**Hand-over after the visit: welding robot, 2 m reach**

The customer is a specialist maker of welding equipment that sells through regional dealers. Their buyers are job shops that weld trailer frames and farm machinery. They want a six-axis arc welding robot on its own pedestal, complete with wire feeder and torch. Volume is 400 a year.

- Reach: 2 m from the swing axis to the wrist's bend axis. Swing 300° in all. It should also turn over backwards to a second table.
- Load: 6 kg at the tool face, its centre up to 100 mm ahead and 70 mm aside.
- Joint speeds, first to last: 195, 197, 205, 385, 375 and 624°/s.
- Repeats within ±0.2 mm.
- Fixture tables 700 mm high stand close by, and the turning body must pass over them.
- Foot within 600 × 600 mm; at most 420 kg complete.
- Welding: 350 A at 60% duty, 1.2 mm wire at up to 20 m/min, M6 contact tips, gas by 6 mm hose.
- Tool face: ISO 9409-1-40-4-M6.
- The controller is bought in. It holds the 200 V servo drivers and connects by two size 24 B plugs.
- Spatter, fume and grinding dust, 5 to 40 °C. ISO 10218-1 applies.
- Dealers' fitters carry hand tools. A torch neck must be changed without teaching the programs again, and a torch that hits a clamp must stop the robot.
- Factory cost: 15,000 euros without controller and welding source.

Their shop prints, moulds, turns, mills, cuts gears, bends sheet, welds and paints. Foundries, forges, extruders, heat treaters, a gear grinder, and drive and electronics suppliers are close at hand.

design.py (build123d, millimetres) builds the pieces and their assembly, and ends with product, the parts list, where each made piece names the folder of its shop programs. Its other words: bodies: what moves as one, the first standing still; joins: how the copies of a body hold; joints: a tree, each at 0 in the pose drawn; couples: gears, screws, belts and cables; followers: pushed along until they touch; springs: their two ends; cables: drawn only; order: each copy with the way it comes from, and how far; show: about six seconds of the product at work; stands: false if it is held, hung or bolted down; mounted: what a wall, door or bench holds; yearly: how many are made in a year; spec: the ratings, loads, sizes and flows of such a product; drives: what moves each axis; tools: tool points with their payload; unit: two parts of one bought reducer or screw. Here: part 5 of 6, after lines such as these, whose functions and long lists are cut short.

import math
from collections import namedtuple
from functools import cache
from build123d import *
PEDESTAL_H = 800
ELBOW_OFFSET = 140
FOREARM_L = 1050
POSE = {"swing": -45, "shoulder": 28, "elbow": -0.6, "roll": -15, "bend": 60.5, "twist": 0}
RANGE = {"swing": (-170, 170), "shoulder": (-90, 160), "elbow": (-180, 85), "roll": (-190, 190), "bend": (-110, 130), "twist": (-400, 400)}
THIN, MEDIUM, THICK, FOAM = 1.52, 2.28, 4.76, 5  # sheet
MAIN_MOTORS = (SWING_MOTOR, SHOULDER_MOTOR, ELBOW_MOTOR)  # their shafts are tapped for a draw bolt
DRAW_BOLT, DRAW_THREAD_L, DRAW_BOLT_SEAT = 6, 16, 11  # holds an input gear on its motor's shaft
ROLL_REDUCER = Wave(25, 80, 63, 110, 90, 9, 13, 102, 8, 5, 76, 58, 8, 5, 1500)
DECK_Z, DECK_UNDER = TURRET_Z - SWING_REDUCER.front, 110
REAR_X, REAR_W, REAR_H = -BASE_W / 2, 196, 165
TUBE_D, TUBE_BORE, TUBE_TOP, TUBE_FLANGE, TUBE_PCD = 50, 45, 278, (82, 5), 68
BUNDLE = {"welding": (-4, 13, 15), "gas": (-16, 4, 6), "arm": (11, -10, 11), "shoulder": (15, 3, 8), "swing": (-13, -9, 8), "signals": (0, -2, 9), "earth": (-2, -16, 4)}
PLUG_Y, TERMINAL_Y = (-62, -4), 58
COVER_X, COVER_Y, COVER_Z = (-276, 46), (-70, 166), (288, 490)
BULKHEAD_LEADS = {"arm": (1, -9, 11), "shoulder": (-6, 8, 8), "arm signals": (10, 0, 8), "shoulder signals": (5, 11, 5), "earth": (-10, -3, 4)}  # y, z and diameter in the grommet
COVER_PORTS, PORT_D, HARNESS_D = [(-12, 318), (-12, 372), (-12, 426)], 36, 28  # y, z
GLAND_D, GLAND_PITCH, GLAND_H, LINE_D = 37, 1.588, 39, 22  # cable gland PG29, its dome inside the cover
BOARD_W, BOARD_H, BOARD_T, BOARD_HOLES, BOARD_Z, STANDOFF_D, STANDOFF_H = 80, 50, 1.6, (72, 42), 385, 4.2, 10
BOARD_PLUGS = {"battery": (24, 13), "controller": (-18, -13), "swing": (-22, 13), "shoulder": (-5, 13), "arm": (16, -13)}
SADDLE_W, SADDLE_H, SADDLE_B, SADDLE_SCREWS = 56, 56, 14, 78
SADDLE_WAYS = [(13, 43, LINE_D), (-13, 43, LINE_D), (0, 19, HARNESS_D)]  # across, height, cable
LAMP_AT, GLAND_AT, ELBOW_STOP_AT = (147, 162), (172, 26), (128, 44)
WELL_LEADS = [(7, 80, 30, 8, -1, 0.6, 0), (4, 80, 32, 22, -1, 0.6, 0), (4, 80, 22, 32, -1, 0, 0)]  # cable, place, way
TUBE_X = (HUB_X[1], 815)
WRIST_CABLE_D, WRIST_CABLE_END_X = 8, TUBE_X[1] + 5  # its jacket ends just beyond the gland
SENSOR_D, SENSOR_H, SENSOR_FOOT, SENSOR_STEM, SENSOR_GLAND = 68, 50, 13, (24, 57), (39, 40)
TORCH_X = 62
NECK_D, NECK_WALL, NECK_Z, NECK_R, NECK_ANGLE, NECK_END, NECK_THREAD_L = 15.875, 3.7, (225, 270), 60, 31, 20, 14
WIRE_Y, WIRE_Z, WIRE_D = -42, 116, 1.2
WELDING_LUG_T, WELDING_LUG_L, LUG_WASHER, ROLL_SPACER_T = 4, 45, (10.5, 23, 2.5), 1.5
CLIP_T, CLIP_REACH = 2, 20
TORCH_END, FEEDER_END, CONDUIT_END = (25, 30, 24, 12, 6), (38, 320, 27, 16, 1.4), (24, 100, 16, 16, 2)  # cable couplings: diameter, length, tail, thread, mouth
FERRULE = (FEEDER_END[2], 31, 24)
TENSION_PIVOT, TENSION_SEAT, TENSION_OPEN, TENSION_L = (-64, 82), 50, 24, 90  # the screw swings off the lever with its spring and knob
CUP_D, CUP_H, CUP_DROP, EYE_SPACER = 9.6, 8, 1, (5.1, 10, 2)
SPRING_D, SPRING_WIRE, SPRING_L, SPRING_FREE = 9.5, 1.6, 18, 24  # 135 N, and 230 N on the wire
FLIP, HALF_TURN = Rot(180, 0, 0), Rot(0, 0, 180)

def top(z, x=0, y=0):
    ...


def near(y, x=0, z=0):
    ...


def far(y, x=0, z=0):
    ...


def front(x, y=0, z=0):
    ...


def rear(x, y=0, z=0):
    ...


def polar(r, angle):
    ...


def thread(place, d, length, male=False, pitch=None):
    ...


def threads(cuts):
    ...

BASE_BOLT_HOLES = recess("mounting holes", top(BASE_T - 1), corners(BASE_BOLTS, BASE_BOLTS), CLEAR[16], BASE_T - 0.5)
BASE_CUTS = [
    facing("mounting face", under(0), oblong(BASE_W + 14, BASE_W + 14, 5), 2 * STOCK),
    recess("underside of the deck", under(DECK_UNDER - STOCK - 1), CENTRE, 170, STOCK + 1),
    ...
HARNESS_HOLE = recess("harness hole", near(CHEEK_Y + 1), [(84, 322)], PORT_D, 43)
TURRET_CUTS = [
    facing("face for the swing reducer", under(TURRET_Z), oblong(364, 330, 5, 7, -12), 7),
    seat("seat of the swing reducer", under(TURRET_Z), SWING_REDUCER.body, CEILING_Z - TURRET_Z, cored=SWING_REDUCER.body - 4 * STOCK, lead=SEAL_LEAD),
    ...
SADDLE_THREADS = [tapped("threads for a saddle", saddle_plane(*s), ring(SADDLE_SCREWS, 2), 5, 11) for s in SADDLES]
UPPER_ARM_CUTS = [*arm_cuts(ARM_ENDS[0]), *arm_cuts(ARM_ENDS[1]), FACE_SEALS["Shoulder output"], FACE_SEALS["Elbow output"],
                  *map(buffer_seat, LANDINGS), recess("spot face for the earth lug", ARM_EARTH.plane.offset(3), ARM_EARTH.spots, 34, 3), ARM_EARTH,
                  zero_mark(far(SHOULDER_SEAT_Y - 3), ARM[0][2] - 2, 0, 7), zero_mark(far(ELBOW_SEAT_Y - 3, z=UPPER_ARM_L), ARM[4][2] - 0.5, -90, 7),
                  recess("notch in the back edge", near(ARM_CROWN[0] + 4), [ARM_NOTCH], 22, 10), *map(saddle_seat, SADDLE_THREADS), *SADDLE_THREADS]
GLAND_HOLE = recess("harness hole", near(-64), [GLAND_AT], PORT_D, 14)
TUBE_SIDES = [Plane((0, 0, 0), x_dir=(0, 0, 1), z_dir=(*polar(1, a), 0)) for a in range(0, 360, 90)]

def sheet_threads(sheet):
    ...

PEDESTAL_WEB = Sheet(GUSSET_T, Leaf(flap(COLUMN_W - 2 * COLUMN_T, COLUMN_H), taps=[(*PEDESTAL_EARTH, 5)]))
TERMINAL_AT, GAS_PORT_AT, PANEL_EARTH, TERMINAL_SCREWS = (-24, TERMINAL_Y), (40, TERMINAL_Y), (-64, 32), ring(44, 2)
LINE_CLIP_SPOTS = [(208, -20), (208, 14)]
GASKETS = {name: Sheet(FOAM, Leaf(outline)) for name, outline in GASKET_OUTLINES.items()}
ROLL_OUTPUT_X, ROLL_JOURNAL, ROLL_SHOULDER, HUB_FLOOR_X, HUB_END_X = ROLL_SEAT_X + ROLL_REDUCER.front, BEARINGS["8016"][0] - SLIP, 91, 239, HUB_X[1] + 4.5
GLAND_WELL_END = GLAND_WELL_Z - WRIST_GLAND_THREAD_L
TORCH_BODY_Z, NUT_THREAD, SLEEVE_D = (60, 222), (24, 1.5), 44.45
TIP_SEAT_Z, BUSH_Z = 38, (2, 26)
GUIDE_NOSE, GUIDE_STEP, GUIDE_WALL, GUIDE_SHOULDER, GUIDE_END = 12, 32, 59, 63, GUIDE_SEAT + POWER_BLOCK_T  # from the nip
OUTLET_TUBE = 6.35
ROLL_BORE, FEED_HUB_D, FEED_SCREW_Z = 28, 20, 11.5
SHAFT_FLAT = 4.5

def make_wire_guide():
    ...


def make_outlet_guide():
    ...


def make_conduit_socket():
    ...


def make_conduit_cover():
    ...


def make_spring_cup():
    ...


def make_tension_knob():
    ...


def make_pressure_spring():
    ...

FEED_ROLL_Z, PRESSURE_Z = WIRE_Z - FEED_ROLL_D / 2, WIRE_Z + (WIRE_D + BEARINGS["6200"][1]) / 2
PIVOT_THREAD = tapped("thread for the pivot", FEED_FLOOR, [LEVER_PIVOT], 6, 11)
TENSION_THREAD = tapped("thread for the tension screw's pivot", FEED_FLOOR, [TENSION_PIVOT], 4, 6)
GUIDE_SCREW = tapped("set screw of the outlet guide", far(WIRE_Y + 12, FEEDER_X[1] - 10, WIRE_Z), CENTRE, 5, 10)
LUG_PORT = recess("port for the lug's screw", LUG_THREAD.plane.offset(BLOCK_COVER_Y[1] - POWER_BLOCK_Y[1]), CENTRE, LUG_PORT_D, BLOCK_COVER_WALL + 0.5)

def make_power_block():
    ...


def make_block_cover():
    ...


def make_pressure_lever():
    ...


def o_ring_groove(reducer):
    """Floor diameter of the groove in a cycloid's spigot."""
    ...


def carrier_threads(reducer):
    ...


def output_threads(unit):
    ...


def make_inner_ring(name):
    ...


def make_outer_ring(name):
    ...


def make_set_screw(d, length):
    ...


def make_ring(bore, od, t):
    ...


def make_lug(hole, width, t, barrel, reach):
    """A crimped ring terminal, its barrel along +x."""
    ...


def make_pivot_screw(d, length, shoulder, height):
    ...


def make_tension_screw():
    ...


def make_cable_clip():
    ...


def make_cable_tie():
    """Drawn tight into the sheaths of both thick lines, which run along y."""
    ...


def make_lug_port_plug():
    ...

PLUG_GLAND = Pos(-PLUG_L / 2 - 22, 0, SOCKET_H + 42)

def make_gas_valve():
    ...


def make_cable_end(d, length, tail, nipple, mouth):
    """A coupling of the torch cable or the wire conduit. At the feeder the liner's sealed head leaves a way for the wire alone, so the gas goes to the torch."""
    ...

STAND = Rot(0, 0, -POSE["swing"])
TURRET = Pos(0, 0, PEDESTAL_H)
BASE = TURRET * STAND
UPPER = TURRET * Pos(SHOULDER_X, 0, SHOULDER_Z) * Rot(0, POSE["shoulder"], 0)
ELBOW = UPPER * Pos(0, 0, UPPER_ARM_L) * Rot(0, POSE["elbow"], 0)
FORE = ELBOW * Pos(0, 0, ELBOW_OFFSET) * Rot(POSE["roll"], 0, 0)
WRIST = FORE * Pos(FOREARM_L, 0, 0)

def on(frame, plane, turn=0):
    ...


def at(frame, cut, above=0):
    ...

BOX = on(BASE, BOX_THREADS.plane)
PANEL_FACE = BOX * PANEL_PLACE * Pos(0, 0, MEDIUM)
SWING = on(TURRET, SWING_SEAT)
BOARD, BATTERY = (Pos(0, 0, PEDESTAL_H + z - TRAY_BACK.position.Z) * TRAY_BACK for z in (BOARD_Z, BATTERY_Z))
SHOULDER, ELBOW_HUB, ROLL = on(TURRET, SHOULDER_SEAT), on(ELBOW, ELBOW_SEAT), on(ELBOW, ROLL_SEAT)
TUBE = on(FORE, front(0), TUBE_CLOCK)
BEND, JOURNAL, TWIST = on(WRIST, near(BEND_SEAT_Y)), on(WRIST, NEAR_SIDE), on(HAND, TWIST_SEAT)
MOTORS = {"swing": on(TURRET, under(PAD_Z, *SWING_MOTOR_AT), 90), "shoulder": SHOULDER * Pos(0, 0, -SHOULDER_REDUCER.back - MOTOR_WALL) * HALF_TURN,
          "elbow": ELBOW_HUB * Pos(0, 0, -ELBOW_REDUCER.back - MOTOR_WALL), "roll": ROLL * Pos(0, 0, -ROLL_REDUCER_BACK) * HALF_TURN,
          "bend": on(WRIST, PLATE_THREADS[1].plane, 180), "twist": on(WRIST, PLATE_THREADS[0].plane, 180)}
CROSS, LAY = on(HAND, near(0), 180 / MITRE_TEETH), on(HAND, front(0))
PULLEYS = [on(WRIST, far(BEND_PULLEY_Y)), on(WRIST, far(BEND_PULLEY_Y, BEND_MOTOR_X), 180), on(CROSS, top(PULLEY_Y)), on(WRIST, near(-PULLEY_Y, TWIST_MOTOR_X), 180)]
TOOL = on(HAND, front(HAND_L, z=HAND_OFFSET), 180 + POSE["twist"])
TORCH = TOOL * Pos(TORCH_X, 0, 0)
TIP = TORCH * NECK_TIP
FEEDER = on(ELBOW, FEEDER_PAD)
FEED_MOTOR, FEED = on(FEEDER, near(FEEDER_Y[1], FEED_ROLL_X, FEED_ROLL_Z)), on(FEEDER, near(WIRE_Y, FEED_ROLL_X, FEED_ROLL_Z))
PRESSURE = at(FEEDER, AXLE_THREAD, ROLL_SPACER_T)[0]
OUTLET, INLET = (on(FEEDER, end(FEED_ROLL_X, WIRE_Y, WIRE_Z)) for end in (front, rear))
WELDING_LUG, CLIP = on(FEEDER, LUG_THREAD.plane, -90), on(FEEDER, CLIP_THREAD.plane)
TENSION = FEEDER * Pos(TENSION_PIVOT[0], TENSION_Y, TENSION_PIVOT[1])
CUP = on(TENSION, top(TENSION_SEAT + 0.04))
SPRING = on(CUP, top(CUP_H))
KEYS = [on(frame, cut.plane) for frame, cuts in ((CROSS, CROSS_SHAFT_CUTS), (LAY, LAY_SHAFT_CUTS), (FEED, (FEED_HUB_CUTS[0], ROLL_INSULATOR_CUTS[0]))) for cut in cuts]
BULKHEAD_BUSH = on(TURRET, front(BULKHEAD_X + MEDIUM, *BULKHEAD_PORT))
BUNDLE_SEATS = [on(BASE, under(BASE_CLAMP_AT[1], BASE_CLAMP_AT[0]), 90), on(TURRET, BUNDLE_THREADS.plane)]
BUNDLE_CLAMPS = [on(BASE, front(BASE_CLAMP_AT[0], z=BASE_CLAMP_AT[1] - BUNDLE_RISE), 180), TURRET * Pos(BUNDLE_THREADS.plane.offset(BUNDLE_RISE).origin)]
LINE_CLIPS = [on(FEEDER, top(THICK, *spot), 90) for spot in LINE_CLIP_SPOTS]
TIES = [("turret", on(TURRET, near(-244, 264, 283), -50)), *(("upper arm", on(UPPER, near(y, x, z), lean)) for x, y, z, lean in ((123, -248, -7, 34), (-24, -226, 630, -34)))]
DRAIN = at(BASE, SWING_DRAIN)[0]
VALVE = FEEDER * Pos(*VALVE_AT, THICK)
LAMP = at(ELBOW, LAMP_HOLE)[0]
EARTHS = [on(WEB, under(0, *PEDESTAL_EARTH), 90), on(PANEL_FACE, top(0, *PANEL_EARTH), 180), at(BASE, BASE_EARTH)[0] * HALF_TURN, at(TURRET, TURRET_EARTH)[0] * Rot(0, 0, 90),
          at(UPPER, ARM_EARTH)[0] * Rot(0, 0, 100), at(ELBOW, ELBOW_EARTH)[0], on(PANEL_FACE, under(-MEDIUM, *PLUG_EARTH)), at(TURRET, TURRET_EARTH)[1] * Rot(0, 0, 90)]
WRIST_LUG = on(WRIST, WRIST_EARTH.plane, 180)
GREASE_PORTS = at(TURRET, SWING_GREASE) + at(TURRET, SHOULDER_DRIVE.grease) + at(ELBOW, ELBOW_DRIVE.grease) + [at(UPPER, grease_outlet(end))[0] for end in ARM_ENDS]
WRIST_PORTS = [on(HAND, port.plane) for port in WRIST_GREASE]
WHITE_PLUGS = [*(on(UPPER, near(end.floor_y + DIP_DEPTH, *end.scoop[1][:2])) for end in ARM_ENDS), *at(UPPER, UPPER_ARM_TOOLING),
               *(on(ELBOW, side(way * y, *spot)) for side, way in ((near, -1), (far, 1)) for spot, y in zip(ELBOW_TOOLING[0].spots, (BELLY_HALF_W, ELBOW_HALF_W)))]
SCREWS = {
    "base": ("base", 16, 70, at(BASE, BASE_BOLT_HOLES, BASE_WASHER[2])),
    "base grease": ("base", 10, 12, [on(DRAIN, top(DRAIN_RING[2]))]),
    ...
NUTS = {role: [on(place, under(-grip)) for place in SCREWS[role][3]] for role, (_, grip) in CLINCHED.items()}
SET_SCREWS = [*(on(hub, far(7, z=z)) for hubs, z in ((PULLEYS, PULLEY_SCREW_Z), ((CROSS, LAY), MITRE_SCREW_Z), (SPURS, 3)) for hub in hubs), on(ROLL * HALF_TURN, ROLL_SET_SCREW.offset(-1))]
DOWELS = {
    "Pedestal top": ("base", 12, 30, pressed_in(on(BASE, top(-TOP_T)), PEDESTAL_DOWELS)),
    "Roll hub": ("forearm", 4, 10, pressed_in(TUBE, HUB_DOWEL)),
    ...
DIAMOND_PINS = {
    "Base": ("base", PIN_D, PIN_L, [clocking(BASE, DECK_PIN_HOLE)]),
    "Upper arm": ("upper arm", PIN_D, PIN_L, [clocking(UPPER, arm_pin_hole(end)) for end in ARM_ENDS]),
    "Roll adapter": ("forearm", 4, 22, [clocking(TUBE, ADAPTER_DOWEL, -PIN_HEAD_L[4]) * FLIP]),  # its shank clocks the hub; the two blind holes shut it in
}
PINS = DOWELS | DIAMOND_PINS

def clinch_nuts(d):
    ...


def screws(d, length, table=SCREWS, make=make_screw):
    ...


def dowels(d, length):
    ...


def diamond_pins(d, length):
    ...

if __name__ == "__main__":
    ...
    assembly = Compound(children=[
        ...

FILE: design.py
        on(FEED, front(SHAFT_FLAT + 6, z=FEED_SCREW_Z)) * make_set_screw(5, 6),  # Set screw M5x6-1
        FEEDER * make_pressure_lever(),  # Pressure lever-1
        at(FEEDER, PIVOT_THREAD)[0] * make_pivot_screw(6, 9.5, 8, 10),  # Pivot screw-1
        at(FEEDER, TENSION_THREAD)[0] * make_pivot_screw(4, 5, 5, 8.1),  # Tension pivot-1
        at(FEEDER, TENSION_THREAD)[0] * make_ring(*EYE_SPACER),  # Tension spacer-1
        on(PRESSURE, top(-ROLL_SPACER_T)) * make_ring(10.1, 16, ROLL_SPACER_T),  # Roll spacer-1
        WELDING_LUG * make_lug(10.5, 24, WELDING_LUG_T, 17, WELDING_LUG_L),  # Welding lug-1
        on(WELDING_LUG, top(WELDING_LUG_T)) * make_ring(*LUG_WASHER),  # Lug washer-1
        FEEDER * make_power_block(),  # Power block-1
        FEEDER * make_block_cover(),  # Block cover-1
        at(FEEDER, LUG_PORT)[0] * make_lug_port_plug(),  # Lug port plug-1
        *[place * make_cable_clip() for place in (CLIP, *LINE_CLIPS)],  # Cable clip
        *[place * make_cable_tie() for _, place in TIES],  # Cable tie
        PRESSURE * make_inner_ring("6200"),  # Bearing 6200 inner ring-1
        PRESSURE * make_outer_ring("6200"),  # Bearing 6200 outer ring-1
        SPRING * make_pressure_spring(),  # Pressure spring-1
        TENSION * make_tension_screw(),  # Tension screw-1
        on(TENSION, top(6)) * make_ring(5.1, 6, TENSION_SEAT - CUP_DROP - 6),  # Tension sleeve-1
        CUP * make_spring_cup(),  # Spring cup-1
        on(SPRING, top(SPRING_L)) * make_tension_knob(),  # Tension knob-1
        INLET * make_wire_guide(),  # Wire guide-1
        OUTLET * make_outlet_guide(),  # Outlet guide-1
        on(FEEDER, far(WIRE_Y + OUTLET_TUBE / 2 + 6, GUIDE_SCREW.plane.origin.X, WIRE_Z)) * make_set_screw(5, 6),  # Set screw M5x6-2
        INLET * make_conduit_socket(),  # Conduit socket-1
        INLET * make_conduit_cover(),  # Conduit cover-1
        on(OUTLET, top(GUIDE_END)) * make_cable_end(*FEEDER_END),  # Torch cable plug-1
        on(OUTLET, top(GUIDE_END + FEEDER_END[1] - FERRULE[2])) * make_ring(*FERRULE),  # Cable ferrule-1
        on(INLET, top(GUIDE_END)) * make_cable_end(*CONDUIT_END),  # Conduit coupling-1
        VALVE * make_gas_valve(),  # Gas valve-1
        *clinch_nuts(4),  # Clinch nut M4
        *clinch_nuts(5),  # Clinch nut M5
        *dowels(3, 6),  # Dowel 3x6
        *dowels(3, 8),  # Dowel 3x8
        *dowels(4, 10),  # Dowel 4x10
        *dowels(6, 28),  # Dowel 6x28
        *dowels(12, 30),  # Dowel 12x30
        *diamond_pins(4, 22),  # Diamond pin 4x22
        *diamond_pins(10, 24),  # Diamond pin 10x24
        *screws(3, 6),  # Screw M3x6
        *screws(3, 12),  # Screw M3x12
        *screws(3, 20),  # Screw M3x20
        *screws(4, 8),  # Screw M4x8
        *screws(4, 10),  # Screw M4x10
        *screws(4, 12),  # Screw M4x12
        *screws(4, 16),  # Screw M4x16
        *screws(4, 20),  # Screw M4x20
        *screws(5, 8),  # Screw M5x8
        *screws(5, 10),  # Screw M5x10
        *screws(5, 16),  # Screw M5x16
        *screws(5, 20),  # Screw M5x20
        *screws(5, 35),  # Screw M5x35
        *screws(5, 50),  # Screw M5x50
        *screws(6, 8),  # Screw M6x8
        *screws(6, 10),  # Screw M6x10
        *screws(6, 12),  # Screw M6x12
        *screws(6, 16),  # Screw M6x16
        *screws(6, 20),  # Screw M6x20
        *screws(6, 25),  # Screw M6x25
        *screws(6, 30),  # Screw M6x30
        *screws(6, 35),  # Screw M6x35
        *screws(6, 40),  # Screw M6x40
        *screws(6, 50),  # Screw M6x50
        *screws(6, 60),  # Screw M6x60
        *screws(8, 16),  # Screw M8x16
        *screws(8, 20),  # Screw M8x20
        *screws(8, 25),  # Screw M8x25
        *screws(8, 35),  # Screw M8x35
        *screws(8, 40),  # Screw M8x40
        *screws(10, 12),  # Screw M10x12
        *screws(10, 20),  # Screw M10x20
        *screws(10, 35),  # Screw M10x35
        *screws(10, 40),  # Screw M10x40
        *screws(12, 35),  # Screw M12x35
        *screws(16, 30),  # Screw M16x30
        *screws(16, 70),  # Screw M16x70
        *screws(20, 40),  # Screw M20x40
    ])


# ---------------------------------------------------------------- the product

def point(frame, *xyz):
    return list((frame * Pos(*xyz)).position)


def way(frame, *xyz):
    return list((frame * Pos(*(xyz or (0, 0, 1)))).position - frame.position)


def one(*names):
    return [name if name[0] == "@" or name.rpartition("-")[2].isdigit() else f"{name}-1" for name in names]


def many(name, count):
    return [f"{name}-{k + 1}" for k in range(count)]


def copies_by_role(roles, form, table=SCREWS):
    counts, copies = {}, {}
    for role in roles:
        _, d, length, spots = table[role]
        name = form.format(d, length)
        copies[role] = [f"{name}-{counts.get(name, 0) + k + 1}" for k in range(len(spots))]
        counts[name] = counts.get(name, 0) + len(spots)
    return copies


def made(name, material, finish, planned=()):
    return {name: {"folder": name.lower().replace(" ", "_"), "material": material, "finish": finish, **({"threads": list(planned)} if planned else {})}}


def bought(name, what, material, finish, grams, tapped_holes=(), **more):
    return {name: {"bought": what, "material": material, "finish": finish, "grams": round(grams, 1), **({"threads": list(tapped_holes)} if tapped_holes else {}), **more}}


def motor_pieces(axis, motor):
    what = f"AC servo motor 200 V {motor.watts} W, {motor.side} square{', hollow shaft' * bool(motor.bore)}, with key, shaft seal, 24 V brake and absolute encoder"
    end = [thread(Pos(0, 0, motor.shaft_l), DRAW_BOLT, DRAW_THREAD_L)] * (motor in MAIN_MOTORS)
    return {**bought(f"{axis} motor stator", what, "steel", "black paint", 0.56 * motor.grams), **bought(f"{axis} motor rotor", what, "steel", "bright steel", 0.25 * motor.grams, end),
            **bought(f"{axis} motor brake", what, "steel", "dark grey paint", 0.16 * motor.grams), **bought(f"{axis} motor encoder", what, "aluminium", "black paint", 0.03 * motor.grams)}


def cycloid_pieces(axis, reducer, input_threads=()):
    what = f"cycloidal reducer {reducer.od}, {reducer.ratio} to 1, {reducer.rated} N m, with main bearings and input gear"
    return {**bought(f"{axis} reducer case", what, "bearing steel", "blackened steel", 0.42 * reducer.grams),
            **bought(f"{axis} reducer output", what, "bearing steel", "grey steel", 0.53 * reducer.grams, carrier_threads(reducer)),
            **bought(f"{axis} reducer input", what, "alloy steel", "bright steel", (1100 if input_threads else 300), input_threads),
            f"{axis} O-ring": {"bought": f"ORING {o_ring_groove(reducer)}x2"}}


def wave_pieces(axis, unit, case_threads=(), input_threads=()):
    bearings = "" if unit is ROLL_REDUCER else "crossed roller bearing, input shaft in two ball bearings, and "
    what = f"strain wave reducer, unit {unit.size}, {unit.ratio} to 1, {unit.rated} N m, with {bearings}seals"
    return {**bought(f"{axis} reducer case", what, "alloy steel", "grey steel", 0.58 * unit.grams, case_threads),
            **bought(f"{axis} reducer output", what, "bearing steel", "bright steel", 0.27 * unit.grams, output_threads(unit)),
            **bought(f"{axis} reducer input", what, "bearing steel", "bright steel", 0.15 * unit.grams, input_threads)}


def motor_case(axis, k=1):
    return [f"{axis} motor {part}-{k}" for part in ("stator", "brake", "encoder")]


def whole_motor(axis, k=1):
    return [*motor_case(axis, k), f"{axis} motor rotor-{k}"]


def whole_reducer(axis):
    return [f"{axis} reducer {part}-1" for part in ("case", "output", "input")]


def whole_bearing(name, k=1):
    return [f"Bearing {name} {part} ring-{k}" for part in ("inner", "outer")]


def hinge(name, parent, child, frame, axis=(0, 0, 1), **more):
    limits = {"range": [end - POSE[name] for end in RANGE[name]]} if name in RANGE else {}
    return {"name": name, "type": "hinge", "on": parent, "moves": child, "at": point(frame), "axis": way(frame, *axis), **limits, **more}


def put(names, frame=None, travel=60):
    """A step of assembly: the pieces come down the z of that frame."""
    step = {"put": one(*([names] if isinstance(names, str) else names))}
    return step if frame is None else {**step, "from": way(frame), "travel": travel}


def fasten(*roles):
    result = []
    for role in roles:
        _, _, length, spots = SCREWS[role]
        sides = {}
        for name, place in zip(SCREW_COPIES[role], spots):
            sides.setdefault(tuple(round(v, 3) for v in way(place)), (place, []))[1].append(name)
        result += [put(names, place, length + 2) for place, names in sides.values()]
    return result


def pin(host):
    _, _, length, spots = PINS[host]
    return [put(name, place, length + 2) for name, place in zip(PIN_COPIES[host], spots)]


def clinch(*roles):
    return [put(name, place, 8) for role in roles for name, place in zip(NUT_COPIES[role], NUTS[role])]


def fasten_in_pockets(role):
    """The screws at the forearm's tip are laid into their pockets from the side, and turned with a short-arm key."""
    _, _, length, spots = SCREWS[role]
    outward = lambda place: max((way(TUBE, *side.z_dir) for side in TUBE_SIDES), key=lambda v: Vector(v).dot(place.position - TUBE.position))
    return [{"put": [name], "path": [way(place, 0, 0, length + 0.5), [40 * v for v in outward(place)]]} for name, place in zip(SCREW_COPIES[role], spots)]


def unit(name, built, frame, travel):
    """A group that is built aside and then put on."""
    return [{"group": name, "steps": built}, put("@" + name, frame, travel)]


def harness_clamp(k):
    return unit(f"harness clamp {k}", [put(f"Harness saddle-{k}"), put(f"Harness insert-{k}", BUNDLE_SEATS[k - 1] * FLIP)], BUNDLE_SEATS[k - 1], 60)


def belt_drive(axis, first):
    """The endless belt is laid round its two flanged pulleys, which go on their shafts together; the motor plate then tensions it."""
    pair = (first, first + 1)
    laid = [put([f"Pulley-{k + 1}" for k in pair]), {"put": one(f"{axis} belt"), "in_place": "wound"}]
    return [*unit(f"{axis.lower()} belt drive", laid, PULLEYS[first], 60), *(put(f"Set screw M3x3-{k + 1}", SET_SCREWS[k], 8) for k in pair)]


def cable(d, finish, *legs):
    """Each leg: a body, a frame and points in it; three more numbers give the cable's way there."""
    spots = [(body, Vector(point(frame, *p[:3])), Vector(way(frame, *p[3:])) if p[3:] else None) for body, frame, *points in legs for p in points]
    chords = [(b[1] - a[1]).normalized() for a, b in zip(spots, spots[1:])]
    ways = [given or chords[max(k - 1, 0)] + chords[min(k, len(chords) - 1)] for k, (_, _, given) in enumerate(spots)]
    return {"d": d, "finish": finish, "through": [[body, list(p), list(w.normalized())] for (body, p, _), w in zip(spots, ways)]}


def up_the_arm(k):
    u, height, _ = SADDLE_WAYS[k]
    return [("upper arm", on(UPPER, cut.plane), (u, 0, height, 0, 1, 0)) for cut in SADDLE_THREADS]


def tied(k, side):
    return *TIES[k], (side * LINE_D / 2, 0, 0, 0, 1, 0)


def through_axis_1(name, finish, behind_panel, *legs):
    """From behind the connector panel through the base's clamp, in a slack bow under the deck, and up the cable tube through the turret's clamp."""
    (u, v, d), (start, *bends) = BUNDLE[name], behind_panel
    held = [(u, v, end * SADDLE_B / 2, 0, 0, 1) for end in (-1, 1)]
    return cable(d, finish, ("base", PANEL_FACE, (*start, 0, 0, -1)), ("base", BASE, *bends), ("base", BUNDLE_CLAMPS[0], *held),
                 ("base", BASE, (-56, v, 55 - u, 1, 0, 0), (0.7 * u - 16, v, 71 - 0.7 * u, 1, 0, 1), (u, v, DECK_UNDER + 1, 0, 0, 1)),
                 ("turret", TURRET, (u, v, TUBE_TOP + 2, 0, 0, 1)), ("turret", BUNDLE_CLAMPS[1], *held), *legs)


def arch(name, radius, heading):
    """Out of the turret's clamp, over a half circle and down."""
    frame = BUNDLE_CLAMPS[1] * Pos(*BUNDLE[name][:2], SADDLE_B / 2) * Rot(0, 0, heading)
    return "turret", frame, *((radius * (1 - c), 0, radius * s, s, 0, c) for c, s in (polar(1, angle) for angle in (45, 90, 135, 180)))


def through_the_bulkhead(name):
    y, z, _ = BULKHEAD_LEADS[name]
    return "turret", BULKHEAD_BUSH, (z, -y, -6, 0, 0, 1), (z, -y, 4, 0, 0, 1)


def through_the_seal(k):
    _, x, y, z, u, v, w = WELL_LEADS[k]
    return [(x + by * u, y + by * v, z + by * w, u, v, w) for by in (-10, 10)]


def to_the_floor(y):
    return "base", BASE, (-368, y, -22), (-307, y, -168), (-222, y - 15, -348), (-186, y - 30, -526), (-280, y, -730), (-420, y, 14 - PEDESTAL_H, -1, 0, 0)


SCREW_COPIES, NUT_COPIES = copies_by_role(SCREWS, "Screw M{}x{}"), copies_by_role(NUTS, "Clinch nut M{}")
PIN_COPIES = copies_by_role(DOWELS, "Dowel {}x{}", PINS) | copies_by_role(DIAMOND_PINS, "Diamond pin {}x{}", PINS)
WHITE, BLACK, RUBBER = "#e6e4e8 paint", "#1d1d20 paint", "black rubber"
# The aluminium castings are ordered from the foundry in temper T6. Lid, roll cover, wrist covers and roll adapter are bedded in sealant,
# which also closes the corner reliefs of the turret's sheets
STEEL, SHEET, CAST, ALLOY, BRASS = "mild steel S235", "steel DC01", "aluminium A356", "aluminium 6061-T6", "brass C360"
GEAR_STEEL, ACETAL, LAMINATE = "case-hardening steel 16MnCr5", "acetal (POM)", "phenolic laminate"
NIPPLES = {d: [thread(Pos(), d, d, True)] for d in (12, 16)}

GREY, ORANGE, GREEN, PALE = "#55575c plastic", "#d9622b plastic", "#3f8f7a plastic", "#e6e4e8 plastic"
PILOT_LAMP = "panel indicator lamp 22 mm, LED, 24 V DC, yellow"
BOARD_TOP = on(BOARD, top(STANDOFF_H + BOARD_T))
LUG_END = (16, 0, 2.6)
LINE_END = (LINE_CLIP_SPOTS[1][0] + CLIP_REACH, LINE_CLIP_SPOTS[1][1] + 14, THICK + CLIP_T + LINE_D / 2)
PORT_IN, PORT_OUT = COVER_X[0] + THIN + GLAND_H + 3, COVER_X[0] - 10
OUTER_CABLES = [
    # Motor power and position signals from the controller, welding current, gas and earth
    *[cable(d, RUBBER, ("base", PANEL_FACE * Pos(0, y) * PLUG_GLAND, (0, 0, 0, -1, 0, 0)), to_the_floor(lane)) for d, y, lane in zip((24, 20), PLUG_Y, (-56, -26))],
    cable(15, RUBBER, ("base", PANEL_FACE, (*TERMINAL_AT, 34, 0, 0, 1)), ("base", BASE, (-366, 46, 76)), to_the_floor(6)),
    cable(6, ORANGE, ("base", PANEL_FACE, (*GAS_PORT_AT, 18, 0, 0, 1)), ("base", BASE, (-300, 58, 180), (-350, 58, 145), (-384, 64, 70)), to_the_floor(30)),
    cable(4, GREEN, ("base", EARTHS[1], (*LUG_END, 1, 0, 0)), ("base", BASE, (-312, 0, 6), (-290, -80, -12), (-252, -100, -60), (-185, -98, -160), (-110, -92, -222), (-32, -85, -250)),
          ("base", EARTHS[0], (*LUG_END, -1, 0, 0))),

    # Feeder control cable from the welding source; a loose loop on the floor pays out for the swing
    cable(LINE_D, RUBBER, ("turret", TURRET, (PORT_IN, *COVER_PORTS[2], -1, 0, 0), (PORT_OUT, *COVER_PORTS[2], -1, 0, 0), (-372, -12, 392), (-446, -12, 328), (-514, -20, 240), (-544, -60, 100)),
          ("base", TURRET, (-690, -150, -500), (-920, -200, 15 - PEDESTAL_H, -1, 0, 0), (-1200, -480, 15 - PEDESTAL_H, 0, -1, 0), (-920, -760, 15 - PEDESTAL_H, 1, 0, 0),
           (-560, -700, 15 - PEDESTAL_H), (-240, -620, 15 - PEDESTAL_H, 1, 0, 0))),
    # Welding current, and gas with the feeder's leads: round the turret and up the arm. From the tie under the elbow to the feeder they hang free, and so bend over their whole length
    cable(LINE_D, RUBBER, ("turret", TURRET, (PORT_IN, *COVER_PORTS[0], -1, 0, 0), (PORT_OUT, *COVER_PORTS[0], -1, 0, 0), (-356, -76, 280, 0, -1, -0.6), (-270, -152, 232), (-15, -200, 206), (160, -230, 226)),
          tied(0, 1), ("turret", TURRET, (320, -250, 360)),
          tied(1, 1), ("upper arm", UPPER, (54, -246, 88), (-32, -244, 192)), *up_the_arm(0), tied(2, 1), ("upper arm", UPPER, (40, -222, 708), (77, -216, 802)),
          ("elbow housing", ELBOW, (92, -204, 140), (46, -190, 250)), ("elbow housing", FEEDER, (60, -186, 186), (60, -98, 282, 0, 1, 0)),
          ("elbow housing", CLIP, *((u, -CLIP_REACH, LINE_D / 2 + CLIP_T, -1, 0, 0) for u in (8, -6))), ("elbow housing", WELDING_LUG, (WELDING_LUG_L, 0, LINE_D / 2, -1, 0, 0))),
    cable(LINE_D, RUBBER, ("turret", TURRET, (PORT_IN, *COVER_PORTS[1], -1, 0, 0), (PORT_OUT, *COVER_PORTS[1], -1, 0, 0), (-358, -72, 318, 0, -1, -0.8), (-270, -148, 260), (-15, -198, 232), (150, -228, 250)),
          tied(0, -1), ("turret", TURRET, (295, -250, 364)),
          tied(1, -1), ("upper arm", UPPER, (35, -246, 71), (-55, -244, 180)), *up_the_arm(1), tied(2, -1), ("upper arm", UPPER, (17, -222, 718), (55, -216, 808)),
          ("elbow housing", FEEDER, (108, -232, -22), (196, -206, 16), (LINE_END[0], -116, LINE_END[2], 0, 1, 0), (LINE_END[0], -30, LINE_END[2], 0, 1, 0), (*LINE_END, 0, 1, 0))),
    # Sleeved harness of axes 3 to 6. Its loop at the elbow bows outward, for slack over the whole range
    cable(HARNESS_D, RUBBER, ("turret", at(TURRET, HARNESS_HOLE)[0], (0, 0, -36, 0, 0, 1), (0, 0, 14, 0, 0, 1)), ("turret", TURRET, (128, -186, 340)),
          ("upper arm", UPPER, (38, -220, -60), (12, -218, 30), (-56, -218, 180)), *up_the_arm(2), ("upper arm", UPPER, (-32, -200, 629), (19, -193, 678)),
          ("elbow housing", ELBOW, (112, -217, -16, 1, 0.1, 0.6), (171, -165, 23, 0.3, 1, 0.3)), ("elbow housing", at(ELBOW, GLAND_HOLE)[0], (0, 0, 10, 0, 0, -1), (0, 0, -8, 0, 0, -1))),
    # Torch cable: current, gas, wire and the sensor's pair
    cable(26, RUBBER, ("elbow housing", OUTLET, (0, 0, GUIDE_END + FEEDER_END[1], 0, 0, 1)), ("elbow housing", ELBOW, (424, -40, 350), (500, -64, 212), (536, -110, 29), (574, -138, -76)),
          ("forearm", ELBOW, (656, -160, -148), (770, -146, -144), (890, -98, -70), (980, -40, -2)), ("tool", TORCH, (0, 0, TORCH_BODY_Z[0] - TORCH_END[1], 0, 0, 1))),
    # Wire conduit from the drum
    cable(13, "#b02a3c plastic", ("elbow housing", INLET, (0, 0, GUIDE_END + CONDUIT_END[1], 0, 0, 1)), ("elbow housing", TURRET, (306, -84, 1404)),
          ("turret", TURRET, (237, -170, 1099), (178, -220, 815), (118, -275, 515), (56, -310, 230)),
          ("base", TURRET, (-26, -350, -20), (-145, -390, -207), (-261, -420, -304), (-520, -470, -560), (-780, -500, 8 - PEDESTAL_H, -1, 0, 0))),
]
INNER_CABLES = [
    # Power and brake of axes 1 and 2, and of the arm's axes
    through_axis_1("swing", ORANGE, [(-4, PLUG_Y[0] + 8, -8)], arch("swing", 32, 145), ("turret", TURRET, (-96, 17, 390, 0, 0, -1))),
    through_axis_1("shoulder", ORANGE, [(-40, PLUG_Y[0] + 8, -8)], arch("shoulder", 26, 62), ("turret", TURRET, (8, 38, 374, 0, 0, -1), (17, 38, 353)),
                   through_the_bulkhead("shoulder"), ("turret", TURRET, (100, 52, 384), (126, 79, 487, 0, 0, 1))),
    through_axis_1("arm", ORANGE, [(-22, PLUG_Y[0] + 8, -8)], arch("arm", 37, 76), ("turret", TURRET, (-2, 49, 367, 0, 0, -1), (10, 47, 338)),
                   through_the_bulkhead("arm"), ("turret", TURRET, (77, 33, 322), (89, -3, 312, 0, -1, 0), (85, -34, 316, 0, -1, 0))),
    # Position signals to the battery board, and from it to the encoders
    through_axis_1("signals", GREY, [(-14, PLUG_Y[1], -8)], ("turret", TURRET, (-31, -13, 432, 0, 0, 1), (-74, -16, 474, -1, 0, 0), (-150, -8, 456), (-200, 34, 388)),
                   ("turret", BOARD_TOP, (*BOARD_PLUGS["controller"], 6, 0, 0, -1))),
    cable(5, GREY, ("turret", BOARD_TOP, (*BOARD_PLUGS["swing"], 6, 0, 0, 1)), ("turret", TURRET, (-180, 44, 410), (-104, 33, 409, 1, 0, 0))),
    cable(5, GREY, ("turret", BOARD_TOP, (*BOARD_PLUGS["shoulder"], 6, 0, 0, 1)), ("turret", TURRET, (-150, 67, 440), (-24, 67, 440), (18, 52, 400), (18, 49, 367, 0, 0, -1)),
          through_the_bulkhead("shoulder signals"), ("turret", TURRET, (100, 80, 366), (136, 111, 424), (142, 111, 492, 0, 0, 1))),
    cable(8, GREY, ("turret", BOARD_TOP, (*BOARD_PLUGS["arm"], 6, 0, 0, 1)), ("turret", TURRET, (-200, 92, 420), (-140, 92, 452), (-36, 84, 450), (6, 66, 404), (8, 60, 366, 0, -0.2, -1), (17, 57, 345)),
          through_the_bulkhead("arm signals"), ("turret", TURRET, (86, 12, 331, 0, -1, 0), (84, -34, 329, 0, -1, 0))),
    *[cable(1.6, f"{colour} plastic", ("turret", BATTERY * Pos(u, 0), (20, -16, 20, 0, -1, 0), (22, -30, 30)), ("turret", BOARD_TOP * Pos(u, 0), (*BOARD_PLUGS["battery"], 6, 0, 0, -1)))
      for colour, u in (("red", -1.25), ("black", 1.25))],
    # Welding current, gas and the feeder's control
    through_axis_1("welding", RUBBER, [(*TERMINAL_AT, -16), (-224, 52, 58)], arch("welding", 52, 184),
                   ("turret", TURRET, (-139, -7, 374, 0, 0, -1), (-155, -9, 334), (-195, *COVER_PORTS[0], -1, 0, 0), (PORT_IN, *COVER_PORTS[0], -1, 0, 0))),
    through_axis_1("gas", ORANGE, [(*GAS_PORT_AT, -18), (-191, 46, 94), (-168, 20, 81)],
                   ("turret", TURRET, (-95, -12, 439, -1, -0.1, 0), (-140, -26, 396), (PORT_IN, COVER_PORTS[1][0], COVER_PORTS[1][1] - 5, -1, 0, 0))),
    cable(7, GREY, ("turret", TURRET, (PORT_IN, *COVER_PORTS[2], 1, 0, 0), (PORT_IN + 26, COVER_PORTS[1][0], 399), (PORT_IN, *COVER_PORTS[1], -1, 0, 0))),
    # Earth from plug 1 to the panel, the base and the turret, on 4 mm2 in the sleeved harness to the upper arm and the elbow, and on 1 mm2 in the wrist's cable to the carrier
    cable(4, GREEN, ("base", PANEL_FACE, (16, PLUG_Y[0] + 8, -8, 0, 0, -1), (4, -36, -28, -1, 0.3, -0.2)), ("base", EARTHS[6], (*LUG_END, -1, 0, 0))),
    cable(4, GREEN, ("base", PANEL_FACE, (-14, PLUG_Y[0] - 4, -8, 0, 0, -1)), ("base", BASE, (REAR_X, -44, 74), (-120, -32, 78)), ("base", EARTHS[2], (*LUG_END, -1, 0, 0))),
    through_axis_1("earth", GREEN, [(-24, PLUG_Y[0] - 4, -8)], ("turret", EARTHS[3], (*LUG_END, -1, 0, -0.3))),
    cable(4, GREEN, ("turret", EARTHS[7], (*LUG_END, 1, 0, 0.3)), ("turret", TURRET, (6, -16, 408), (14, 14, 354)), through_the_bulkhead("earth"),
          ("turret", TURRET, (75, 4, 326, 0, -1, 0), (75, -34, 324, 0, -1, 0))),
    cable(4, GREEN, ("upper arm", EARTHS[4], (*LUG_END, 1, 0, 0.3)), ("upper arm", UPPER, (-54, -204, 174))),
    cable(2.5, GREEN, ("forearm", WRIST, (WRIST_CABLE_END_X - FOREARM_L, 0, 0, 1, 0, 0), (-208, 12, 5), (-190, 19, 5), (-181, 32, 9), (-173, 48, 13), (-146, 65, 20), (-92, 62, 23)), ("forearm", WRIST_LUG, (16, 0, 2.1, -1, 0, 0))),
    # In the elbow: motors 3 and 4, their encoders, the lamp
    *[cable(d, finish, ("elbow housing", ELBOW, (GLAND_AT[0] + u, -56, GLAND_AT[1] + v, 0, 1, 0), *points)) for d, finish, u, v, points in (
        (7, ORANGE, 0, -8, [(146, -4, 12), *through_the_seal(0), (58, 62, 6, -0.2, 1, 0)]),
        (4, GREY, -8, -3, [(144, -4, 24), *through_the_seal(1), (58, 74, 22), (50, 100, 6, -0.5, 0.5, -0.7)]),
        (4, GREEN, -10, 1, [(139, -30, 36), *through_the_seal(2), (53, 17, 19), (61, 15, -27), (38, -26, -58), (16, -44.4, -58, -1, 0, 0)]),
        (5, ORANGE, 8, -3, [(164, -8, 42), (114, 0, 70), (98, 0, 103, 0, 0, 1)]),
        (4, GREY, 0, 0, [(150, -14, 44), (92, -6, 76), (77, 0, 110, 0, 0, 1)]),
        (2, "red plastic", 7, 7, [(176, -36, 56), (154, -36, 110), (LAMP_AT[0] + 2, -40, LAMP_AT[1], 0, -1, 1)]),
        (2, "black plastic", 4, 8, [(173, -36, 56), (151, -36, 110), (LAMP_AT[0] - 2, -40, LAMP_AT[1], 0, -1, 1)]))],
    # Through the roll drive to motors 5 and 6 and their encoders; the crimped contacts are drawn through and then clicked into the four plugs, where the wrist comes off
    cable(WRIST_CABLE_D, GREY, ("elbow housing", ELBOW, (GLAND_AT[0] - 5, -56, GLAND_AT[1] + 7, 0, 1, 0), (152, -21, 55), (92, -35, 86), (50, -20, 89, -1, 0, 0), (22, -10, 114, 0, 0.36, 0.93),
                    (50, 0, ELBOW_OFFSET, 1, 0, 0), (HUB_END_X, 0, ELBOW_OFFSET, 1, 0, 0)), ("forearm", FORE, (520, 0, -24), *((x, 0, 0, 1, 0, 0) for x in (TUBE_X[1] + GLAND_WELL_END, WRIST_CABLE_END_X)))),
    *[cable(3.5, finish, ("forearm", WRIST, (WRIST_CABLE_END_X - FOREARM_L, y, z, 1, 0, 0), *points)) for finish, y, z, points in (
        (ORANGE, -2, 2, [(-187, 13, 0, 1, 0, 0)]),
        (GREY, -2, -2, [(-204, 10, -9), (-188, 20, -10), (-181, 29, -4, 0.4, 0.6, 0.7)]),
        (ORANGE, 2, 2, [(-198, 11, 12), (-184, 23, 16), (-160, 36, 19), (-137, 18, 22, 0, -1, 0), (-136, -2, 5, 0, 0, -1)]),
        (GREY, 2, -2, [(-197, 6, -5), (-184, 23, -17), (-160, 35, -19), (-138, 16, -17, 0, -1, 0), (-137, -8, -19), (-131, -18, -4, 0, 0, 1)]))],
    # At the feeder: gas to and from the valve, its coil, the feed motor, and the collision sensor's pair at both ends of the torch cable
    *[cable(d, finish, ("elbow housing", FEEDER * Pos(*LINE_END), (u, 0, v, 0, 1, 0)), ("elbow housing", FEEDER, *points)) for d, finish, u, v, points in (
        (6, ORANGE, -4, -4, [(200, 52, 12, -1, 0, 0), (130, 14, 12), (40, -28, 20, -1, 0, 0), (-128, -26, 20, -1, 0, 0)]),
        (4, GREY, 4, -4, [(200, 60, 12, -1, 0, 0), (124, 24, 10), (50, 6, 12), (-90, 0, 28), (-121, -12, 50, -1, 0, 0)]),
        (6, GREY, 4, 4, [(198, 62, 26, -1, 0.1, 0.1), (80, 84, 66), (-10, 104, FEED_ROLL_Z, -1, 0, 0)]),
        (3, GREY, -4, 4, [(200, 50, 28, -1, 0, 0.2), (124, 8, 62), (100, WIRE_Y, WIRE_Z - 19, 0, 0, 1)]))],
    cable(6, ORANGE, ("elbow housing", FEEDER, (-164, -20, 20, -1, 0, 0), (-200, 5, 23), (-170, 41, 24, 1, 0, 0), (80, 18, 22, 1, 0, 0), (140, -10, 50), (134, WIRE_Y, WIRE_Z - 19, 0, 0, 1))),
    # The welding wire through the rolls and out of the contact tip, and its liner in the torch
    cable(WIRE_D, "copper", ("elbow housing", INLET, (0, 0, GUIDE_END + CONDUIT_END[1])), ("elbow housing", OUTLET, (0, 0, GUIDE_END + FEEDER_END[1]))),
    cable(4, "steel", ("tool", TORCH, (0, 0, TORCH_BODY_Z[0] - TORCH_END[1], 0, 0, 1), (0, 0, NECK_Z[1], 0, 0, 1)), ("tool", TIP, (0, 0, -NECK_END, 0, 0, 1), (0, 0, TIP_SEAT_Z - 7, 0, 0, 1))),
    cable(WIRE_D, "copper", ("tool", TIP, (0, 0, TIP_SEAT_Z - 7), (0, 0, TIP_SEAT_Z + 37))),
    cable(3, GREY, ("tool", TOOL, *((x, 0, SENSOR_GLAND[1], 1, 0, 0) for x in (SENSOR_GLAND[0], TORCH_X - 12)))),
]

BODIES = {
    "base": one("Base"),
    "turret": one("Turret", "Swing reducer case", "Swing O-ring", "Bearing 6812 outer ring", "Tube seal", *motor_case("Swing"), "Battery tray", *many("Standoff", 6), "Battery board", "Battery",
                  "Turret cover", "Turret hood", *many("Cable gland", 3), *many("Gland nut", 3), *NUT_COPIES["turret cover"], *NUT_COPIES["hood roof"], "Earth lug-4",
                  "Turret floor", "Turret bulkhead", "Eye bolt", "Harness bush-1", "Bulkhead grommet", "Stop dog", "Shoulder buffer", *many("Black hole plug", 6), *many("Sealing ring", 2), "Swing motor O-ring",
                  *(f"{name} gasket" for name in GASKETS), "Harness saddle-2", "Harness insert-2", "Earth lug-8", "Cable tie-1",
                  "Shoulder reducer case", "Shoulder O-ring", "Input seal-1", *motor_case("Shoulder")),
    "centre gear": one("Centre gear", "Swing reducer input", "Bearing 6812 inner ring"),
    "swing rotor": one("Swing motor rotor", "Swing pinion", "End washer"),
    "shoulder rotor": one("Shoulder motor rotor", "Shoulder reducer input"),
    "upper arm": one("Upper arm", "Shoulder reducer output", "Elbow reducer output", "Shoulder output O-ring", "Elbow output O-ring", *many("Cable saddle", 3), *many("White hole plug", 4),
                     *many("Saddle insert", 3), *many("Shoulder bolt plate", 3), *many("Elbow bolt plate", 4), "Sealing ring-4", "Sealing ring-5", "Earth lug-5", *many("Cable tie", len(TIES))[1:]),
    "elbow housing": one("Elbow housing", "Elbow reducer case", "Elbow O-ring", "Input seal-2", *motor_case("Elbow"), "Elbow lid", "Servo lamp", "Servo lamp lens", "Servo lamp nut", "Elbow buffer",
                         "Sealing ring-3", "Earth lug-6", "Cable seal", *many("White hole plug", 8)[4:], "Harness bush-2", "Roll reducer case", *motor_case("Roll"), "Guide bush",
                         "Bearing 8016 outer ring", "Bearing ring", "Feeder bracket", "Feeder frame", "Feeder door", *many("Door keeper", 2), *many("Thumb screw", 2), "Feed motor",
                         "Pivot screw", "Tension pivot", "Tension spacer", "Wire guide", "Outlet guide", "Set screw M5x6-2", "Conduit socket", "Power block", "Welding lug", "Lug washer",
                         *many("Cable clip", 3), "Roll cover", "Torch cable plug", "Cable ferrule", "Conduit coupling", "Gas valve",
                         "Block cover", "Lug port plug", "Conduit cover"),
    "elbow rotor": one("Elbow motor rotor", "Elbow reducer input"),
    "roll rotor": one("Roll motor rotor", "Roll reducer input", "Set screw M3x3-9", "Guide seal"),
    "forearm": one("Forearm tube", "Roll reducer output", "Roll hub", "Guide tube", "Centring ring", "Wrist gland", "Wrist carrier", *many("Wrist cover", 2), *many("Motor plate", 2), *motor_case("Wrist"),
                   *motor_case("Wrist", 2), "Bend belt", "Twist belt", "Bend reducer case", "Bend journal", "Bearing 6805 inner ring", *many("Bearing 688 outer ring", 2),
                   "Roll adapter", "Bearing 8016 inner ring", *many("Tube end bush", 2), "Cross shaft seal", "Wrist earth lug"),
    "bend input": one("Bend reducer input", "Pulley-1", "Set screw M3x3-1"),
    "bend rotor": one("Wrist motor rotor-1", "Pulley-2", "Set screw M3x3-2"),
    "twist rotor": one("Wrist motor rotor-2", "Pulley-4", "Set screw M3x3-4"),
    "cross shaft": one("Cross shaft", "Pulley spacer", "Pulley-3", "Set screw M3x3-3", "Mitre gear-1", "Set screw M3x3-5", *many("Bearing 688 inner ring", 2), "Key-1", "Key-2"),
    "bend housing": one("Bend housing", "Bend reducer output", "Bearing 6805 outer ring", "Bearing 688 outer ring-3", "Bearing 688 outer ring-4", "Twist reducer case", "Twist cover",
                        "Journal seal", "Bend O-ring", "Twist O-ring", "Sealing ring-6", "Sealing ring-7"),
    "lay shaft": one("Lay shaft", "Mitre gear-2", "Set screw M3x3-6", "Twist gear-1", "Set screw M3x3-7", "Bearing 688 inner ring-3", "Bearing 688 inner ring-4", "Mitre spacer", "Key-3", "Key-4"),
    "twist input": one("Twist reducer input", "Twist gear-2", "Set screw M3x3-8"),
    "tool": one("Tool flange", "Twist reducer output", "Collision sensor", "Torch arm", "Torch clamp", "Torch sleeve", "Torch body", "Torch cable end", "Torch neck", "Neck collar", "Hand nut",
                "Torch cable clamp", "Nut cover", "Neck sleeving", "Neck jacket", "Neck insulator", "Neck O-ring", "Tip holder", "Nozzle bush", "Gas nozzle", "Contact tip"),
    "feed roll": one("Feed motor shaft", "Feed hub", "Roll insulator", "Feed roll", "Key-5", "Key-6", "Set screw M5x6"),
    "tension screw": one("Tension screw", "Tension sleeve", "Tension knob", "Pressure spring"),
    "spring cup": one("Spring cup"),
    "pressure lever": one("Pressure lever", "Roll spacer", "Bearing 6200 inner ring"),
    "pressure roll": one("Bearing 6200 outer ring"),
}

ORDER = [
    {"group": "pedestal", "steps": [
        put("Pedestal foot"), put("Pedestal web", STAND), put(many("Pedestal flange", 2), STAND, 800), put(many("Gusset", 8), STAND, 800), put("Pedestal top", STAND)]},
    put("@pedestal"), put(many("Floor anchor", 4), STAND), put("Tie mount", on(BASE, near(0))), *pin("Pedestal top"),
    *unit("axis 1", [
        put("Turret"), put("Tube seal", SWING, 90),
        *unit("swing reducer", [put(whole_reducer("Swing")), put("Swing O-ring", TURRET), put("Centre gear", TURRET), *fasten("centre gear"), put(whole_bearing("6812"), TURRET)], SWING, 90),
        put(["Stop dog", "Swing output O-ring"], SWING), *fasten("swing case", "stop dog"),
        *unit("base", [put("Base"), *pin("Base"), put("Stop pin", BASE, 90), put("Buffer", BASE), put("Drain ring", DRAIN), *fasten("base grease")], SWING, 90),
        *fasten("swing output"), put("Cable tube O-ring", SWING), put("Cable tube", SWING, 290), put("Earth lug-3", SWING, 130), *fasten("cable tube", "base earth"),
        put("Bell mouth", TURRET)], BASE, 60),
    *[{"put": [name], "path": [[0, 0, rise], way(BASE, *spot, 0)]}
      for names, rise in ((many("Washer M16", 4), 10), (SCREW_COPIES["base"], 72), (many("Washer M16", 8)[4:], -30), (many("Nut M16", 4), -30)) for name, spot in zip(names, BASE_BOLT_HOLES.spots)],
    *unit("connector box", [put("Connector box"), *clinch("connector panel")], BOX, 60), *fasten("connector box"),
    *unit("base clamp", [put("Harness shelf"), *clinch("base clamp"), *harness_clamp(1), *fasten("base clamp")], BOX, 190), *fasten("harness shelf"),
    *unit("connector panel", [
        put("Connector panel"), *clinch("sockets", "panel earth", "plug earth"), put([*many("Socket", 2), "Welding terminal", "Gas port", "Earth lug-2"], PANEL_FACE),
        put(["Gas port nut", "Earth lug-7"], PANEL_FACE * FLIP), *fasten("sockets", "panel earth", "plug earth")], PANEL_FACE, 60),
    *fasten("connector panel"), put(many("Plug", 2), PANEL_FACE, 30), put("Earth lug-1", EARTHS[0], 200), put(["Earth lug-4", "Earth lug-8"], EARTHS[3]),
    *harness_clamp(2), *fasten("pedestal earth", "turret earth", "harness earth", "turret clamp"),
    put("Swing motor O-ring", TURRET), *[put(f"Sealing ring-{k + 1}", GREASE_PORTS[k]) for k in range(2)],
    *unit("swing motor", [put(whole_motor("Swing")), put("Swing pinion", SWING), put("End washer", SWING), *fasten("swing input")], TURRET, 90), *fasten("swing motor", "turret grease"),
    put("Input seal-1", SHOULDER), *fasten("shoulder stop"), put(["Shoulder buffer", "Harness bush-1", *many("Black hole plug", 3)], SHOULDER), put(many("Black hole plug", 6)[3:], TURRET, 20),
    *unit("shoulder reducer", [put(whole_reducer("Shoulder")), put("Shoulder O-ring", SHOULDER * FLIP)], SHOULDER, 70), *fasten("shoulder case"),
    put(whole_motor("Shoulder"), SHOULDER * FLIP, 140), *fasten("shoulder motor", "shoulder input"),
    *unit("bulkhead", [put("Turret bulkhead"), put("Bulkhead grommet", BULKHEAD_BUSH), put("Bulkhead gasket", BULKHEAD_BUSH * FLIP)], TURRET, 300), *fasten("bulkhead"),
    *unit("floor", [put("Turret floor"), put("Floor gasket", SWING)], TURRET, 60),
    *unit("battery tray", [put("Battery tray"), *clinch("turret cover"), put(many("Standoff", 6), BOARD * FLIP), put(["Battery board", "Battery"], BOARD), *fasten("board", "battery")], TURRET, 200),
    *fasten("tray"),
    *unit("turret cover", [put("Turret cover"), *clinch("hood roof"), put(many("Cable gland", 3), on(TURRET, front(0))), put(many("Gland nut", 3), on(TURRET, rear(0))),
                           put("Cheek gasket", SHOULDER * FLIP)], TURRET, 280),
    *fasten("turret cover"), *unit("hood", [put("Turret hood"), put("Roof gasket", SWING)], TURRET, 280), *fasten("hood side", "hood roof"), put("Eye bolt", TURRET),
    *unit("upper arm", [put("Upper arm"), *pin("Upper arm"), put(["Shoulder output O-ring", "Elbow output O-ring"], SHOULDER * FLIP),
                        *[put(f"White hole plug-{k + 1}", WHITE_PLUGS[k]) for k in range(4)]], SHOULDER, 100),
    put([*many("Shoulder bolt plate", 3), "Sealing ring-4", "Sealing ring-5", "Earth lug-5"], SHOULDER), *fasten("shoulder output", "arm grease", "arm earth"),
    *unit("elbow", [
        put("Elbow housing"), put("Input seal-2", ELBOW_HUB), put(["Sealing ring-3", "Earth lug-6"], GREASE_PORTS[2], 130), *fasten("elbow grease", "elbow earth", "elbow stop"),
        {"put": one("Cable seal"), "path": [way(ELBOW, -50, 0, 0), way(ELBOW, 0, 70, 0)]},
        put(["Servo lamp", "Servo lamp lens"], LAMP), {"put": one("Servo lamp nut"), "path": [way(ELBOW, *leg) for leg in ((0, 25, 0), (0, 0, -60), (0, 130, 0))]},
        *[put(f"White hole plug-{k + 1}", WHITE_PLUGS[k]) for k in range(4, 8)],
        *unit("elbow reducer", [put(whole_reducer("Elbow")), put("Elbow O-ring", ELBOW_HUB * FLIP)], ELBOW_HUB, 70), *fasten("elbow case"),
        put(whole_motor("Elbow"), ELBOW_HUB * FLIP, 200), *fasten("elbow motor", "elbow input"),
        *unit("roll drive", [put(whole_reducer("Roll")), put("Guide seal", ROLL), put(whole_motor("Roll"), ROLL * FLIP), *fasten("roll motor"),
                             put("Set screw M3x3-9", SET_SCREWS[8]), put("Guide bush", ROLL * FLIP)], ROLL, 170), *fasten("roll case"),
        put(["Elbow buffer", "Harness bush-2"], LAMP), put("Elbow lid", LAMP * FLIP), put("Roll cover", ELBOW), *fasten("lid", "roll cover")], ELBOW_HUB * FLIP, 90),
    put(many("Elbow bolt plate", 4), SHOULDER), *fasten("elbow output"),
    *[step for k in (1, 2, 3) for step in unit(f"saddle {k}", [put(f"Cable saddle-{k}"), put(f"Saddle insert-{k}", SHOULDER * FLIP)], SHOULDER, 60)], *fasten("saddles"),
    *unit("roll adapter", [put("Roll adapter"), *pin("Roll adapter"), put("Guide tube", TUBE * FLIP), put("Tube end bush-1", TUBE * FLIP), put("Tube end bush-2", TUBE)], TUBE, 190),
    put(whole_bearing("8016"), TUBE), put("Bearing ring", TUBE), *fasten("bearing ring"), put("Roll hub", TUBE), *fasten("roll hub"), *pin("Roll hub"),
    put("Forearm tube", TUBE), *fasten("forearm root"), *unit("centring ring", [put("Centring ring"), put("Wrist gland", TUBE)], TUBE, 60),
    *unit("wrist", [
        put("Wrist carrier"), *pin("Wrist carrier"), put("Wrist earth lug", WRIST_LUG), *fasten("wrist earth"),
        *unit("bend housing", [put("Bend housing"), *pin("Bend housing"), put("Bend O-ring", BEND * FLIP), *[put(f"Sealing ring-{k}", port) for k, port in enumerate(WRIST_PORTS, 6)], *fasten("wrist grease")], TWIST, 110),
        put(whole_reducer("Bend"), BEND * FLIP, 60), *fasten("bend case", "bend output"),
        {"put": ["Mitre gear-2"], "path": [way(LAY, 0, 0, -5), way(JOURNAL, 0, 0, 70)]},
        *unit("lay shaft", [put("Lay shaft"), put(whole_bearing("688", 3), LAY * FLIP), put(whole_bearing("688", 4), LAY), put("Mitre spacer", LAY * FLIP), put(["Key-3", "Key-4"], KEYS[2], 8),
                            put("Twist gear-1", LAY), put("Set screw M3x3-7", SET_SCREWS[6], 8)], LAY, 110),
        put("Set screw M3x3-6", SET_SCREWS[5], 50), put(whole_bearing("6805"), JOURNAL), put("Journal seal", JOURNAL),  # both are pressed in through the journal's seat
        *unit("journal", [put("Cross shaft"), put(whole_bearing("688", 1), JOURNAL), put("Bend journal", JOURNAL), put("Cross shaft seal", JOURNAL), put(whole_bearing("688", 2), JOURNAL),
                          put("Pulley spacer", JOURNAL), put(["Key-1", "Key-2"], KEYS[0], 8), put("Mitre gear-1", JOURNAL * FLIP), put("Set screw M3x3-5", SET_SCREWS[4], 8)], JOURNAL, 60),
        *fasten("journal"), put("Twist O-ring", TWIST),
        *unit("twist reducer", [put(whole_reducer("Twist")), put("Twist gear-2", TWIST * FLIP), put("Set screw M3x3-8", SET_SCREWS[7], 8)], TWIST, 40),
        put("Twist cover", TWIST), *fasten("twist case"), *unit("tool flange", [put("Tool flange"), *pin("Tool flange")], TWIST, 60), *fasten("tool flange"),
        {"group": "bend motor", "steps": [put("Motor plate-1"), put(whole_motor("Wrist", 1), MOTORS["bend"] * FLIP), *fasten("bend motor")]},
        {"put": ["@bend motor"], "path": [way(WRIST, 0, 0, -2), way(WRIST, 0, 100, 0)]},
        *unit("twist motor", [put("Motor plate-2"), put(whole_motor("Wrist", 2), MOTORS["twist"] * FLIP), *fasten("twist motor")], MOTORS["twist"], 100), *fasten("motor plates"),
        *belt_drive("Bend", 0), *belt_drive("Twist", 2),
        put("Wrist cover-1", BEND * FLIP), put("Wrist cover-2", JOURNAL), *fasten("wrist covers")], TUBE, 40),
    *fasten_in_pockets("forearm tip"),
    put("Collision sensor", TOOL), *fasten("sensor"), *unit("torch arm", [put("Torch arm"), *pin("Torch arm")], TOOL, 60), *fasten("torch arm"), put("Torch clamp", TOOL), *fasten("torch clamp"),
    *unit("torch body", [put("Torch sleeve"), *pin("Torch sleeve"), put("Torch body", TOOL, 170), put("Torch cable end", TOOL * FLIP), put("Torch cable clamp", TOOL * FLIP)], TOOL * FLIP, 100),
    *fasten("pinch"),
    # Sleeving, jacket and cover are threaded on the brazed tube while it is straight, and the three layers are bent as one
    *unit("torch neck", [put("Torch neck"), put("Hand nut", TOOL * FLIP), *unit("neck collar", [put("Neck collar"), *pin("Neck collar")], TOOL * FLIP, 60),
                         *[{"put": one(name), "along": f"{inner}-1"} for name, inner in (("Neck sleeving", "Torch neck"), ("Neck jacket", "Neck sleeving"), ("Nut cover", "Neck jacket"))],
                         put("Neck O-ring", TOOL * FLIP), put("Neck insulator", TIP), put("Tip holder", TIP), put("Contact tip", TIP),
                         *unit("nozzle", [put("Nozzle bush"), put("Gas nozzle", TIP)], TIP, 70)], TOOL, 50),
    put("Feeder bracket", FEEDER), *fasten("feeder bracket"), put(["Gas valve", "Cable clip-2", "Cable clip-3"], FEEDER), *fasten("gas valve", "line clips"),
    *unit("feeder", [
        put("Feeder frame"), put(["Feed motor", "Feed motor shaft"], FEED * FLIP), *fasten("feed motor"),
        *unit("feed roll", [put("Feed hub"), put("Key-5", KEYS[4], 8), put("Roll insulator", FEED * FLIP), put("Key-6", KEYS[5], 8), put("Feed roll", FEED * FLIP)], FEED, 60),
        put("Set screw M5x6", on(FEED, front(0)), 10),
        *unit("pressure lever", [put("Pressure lever"), *pin("Pressure lever"), put("Roll spacer", FEED), put(whole_bearing("6200"), FEED), *fasten("pressure roll")], FEED, 50), put("Pivot screw", FEED),
        put("Tension spacer", FEED), {"put": one("Tension screw"), "path": [way(FEEDER, -20, 0, 0), way(FEEDER, 0, 0, 110)]}, put("Tension pivot", FEED),
        *[put(name, FEEDER, 100) for name in ("Tension sleeve", "Spring cup", "Pressure spring", "Tension knob")],
        put("Power block", OUTLET), *fasten("power block"), put("Conduit socket", INLET), put("Outlet guide", OUTLET, 100), put("Set screw M5x6-2", FEED * FLIP, 30), put("Wire guide", INLET, 100),
        put("Conduit cover", INLET), put("Block cover", OUTLET), *fasten("block cover"),
        {"put": one("Welding lug"), "path": [way(FEEDER, 0, 0.5, 0), way(FEEDER, 0, 0, 100)]}, put("Lug washer", WELDING_LUG), put("Cable clip", CLIP), *fasten("welding lug", "cable clip"),
        put("Lug port plug", WELDING_LUG),
        put(many("Door keeper", 2), FEED), *fasten("door keepers"), put("Feeder door", FEEDER, 120), put(many("Thumb screw", 2), FEED)], FEEDER, 100),
    *fasten("feeder frame"), *unit("torch cable plug", [put("Torch cable plug"), put("Cable ferrule", OUTLET)], OUTLET, 20), put("Conduit coupling", INLET, 20),
    {"put": many("Cable tie", len(TIES)), "in_place": "tied"},
]

product = {
    "name": "Six-axis arc welding robot, 2 m reach",
    "yearly": 400,
    "pieces": {
        **made("Pedestal foot", STEEL, WHITE), **made("Pedestal flange", STEEL, WHITE), **made("Pedestal web", STEEL, WHITE, sheet_threads(PEDESTAL_WEB)),
        **made("Gusset", STEEL, WHITE), **made("Pedestal top", STEEL, WHITE),
        **made("Base", "ductile iron", BLACK, threads(BASE_CUTS)),
        **made("Stop pin", "stainless steel 304", "stainless steel"), **made("Stop dog", "alloy steel 42CrMo4", "blackened steel"),
        **made("Cable tube", "steel C45", "blackened steel"), **made("Bell mouth", ACETAL, "black plastic"),
        **made("Connector box", SHEET, BLACK), **made("Connector panel", SHEET, BLACK),
        **made("Centre gear", "alloy steel 42CrMo4", "steel"), **made("Swing pinion", GEAR_STEEL, "steel"),
        **made("Turret", CAST, BLACK, threads(TURRET_CUTS)),
        **made("Turret cover", SHEET, BLACK), **made("Turret hood", SHEET, BLACK), **made("Battery tray", SHEET, BLACK),
        **made("Turret floor", SHEET, BLACK), **made("Turret bulkhead", SHEET, BLACK), **made("Battery board", "FR4", "green plastic"),
        **made("Harness shelf", SHEET, BLACK), **made("Harness saddle", SHEET, BLACK),
        **made("Cheek gasket", "foam", RUBBER), **made("Roof gasket", "foam", RUBBER), **made("Floor gasket", "foam", RUBBER), **made("Bulkhead gasket", "foam", RUBBER),
        **made("Upper arm", CAST, WHITE, threads(UPPER_ARM_CUTS)), **made("Cable saddle", SHEET, BLACK), **made("Shoulder bolt plate", STEEL, "zinc steel"), **made("Elbow bolt plate", STEEL, "zinc steel"),
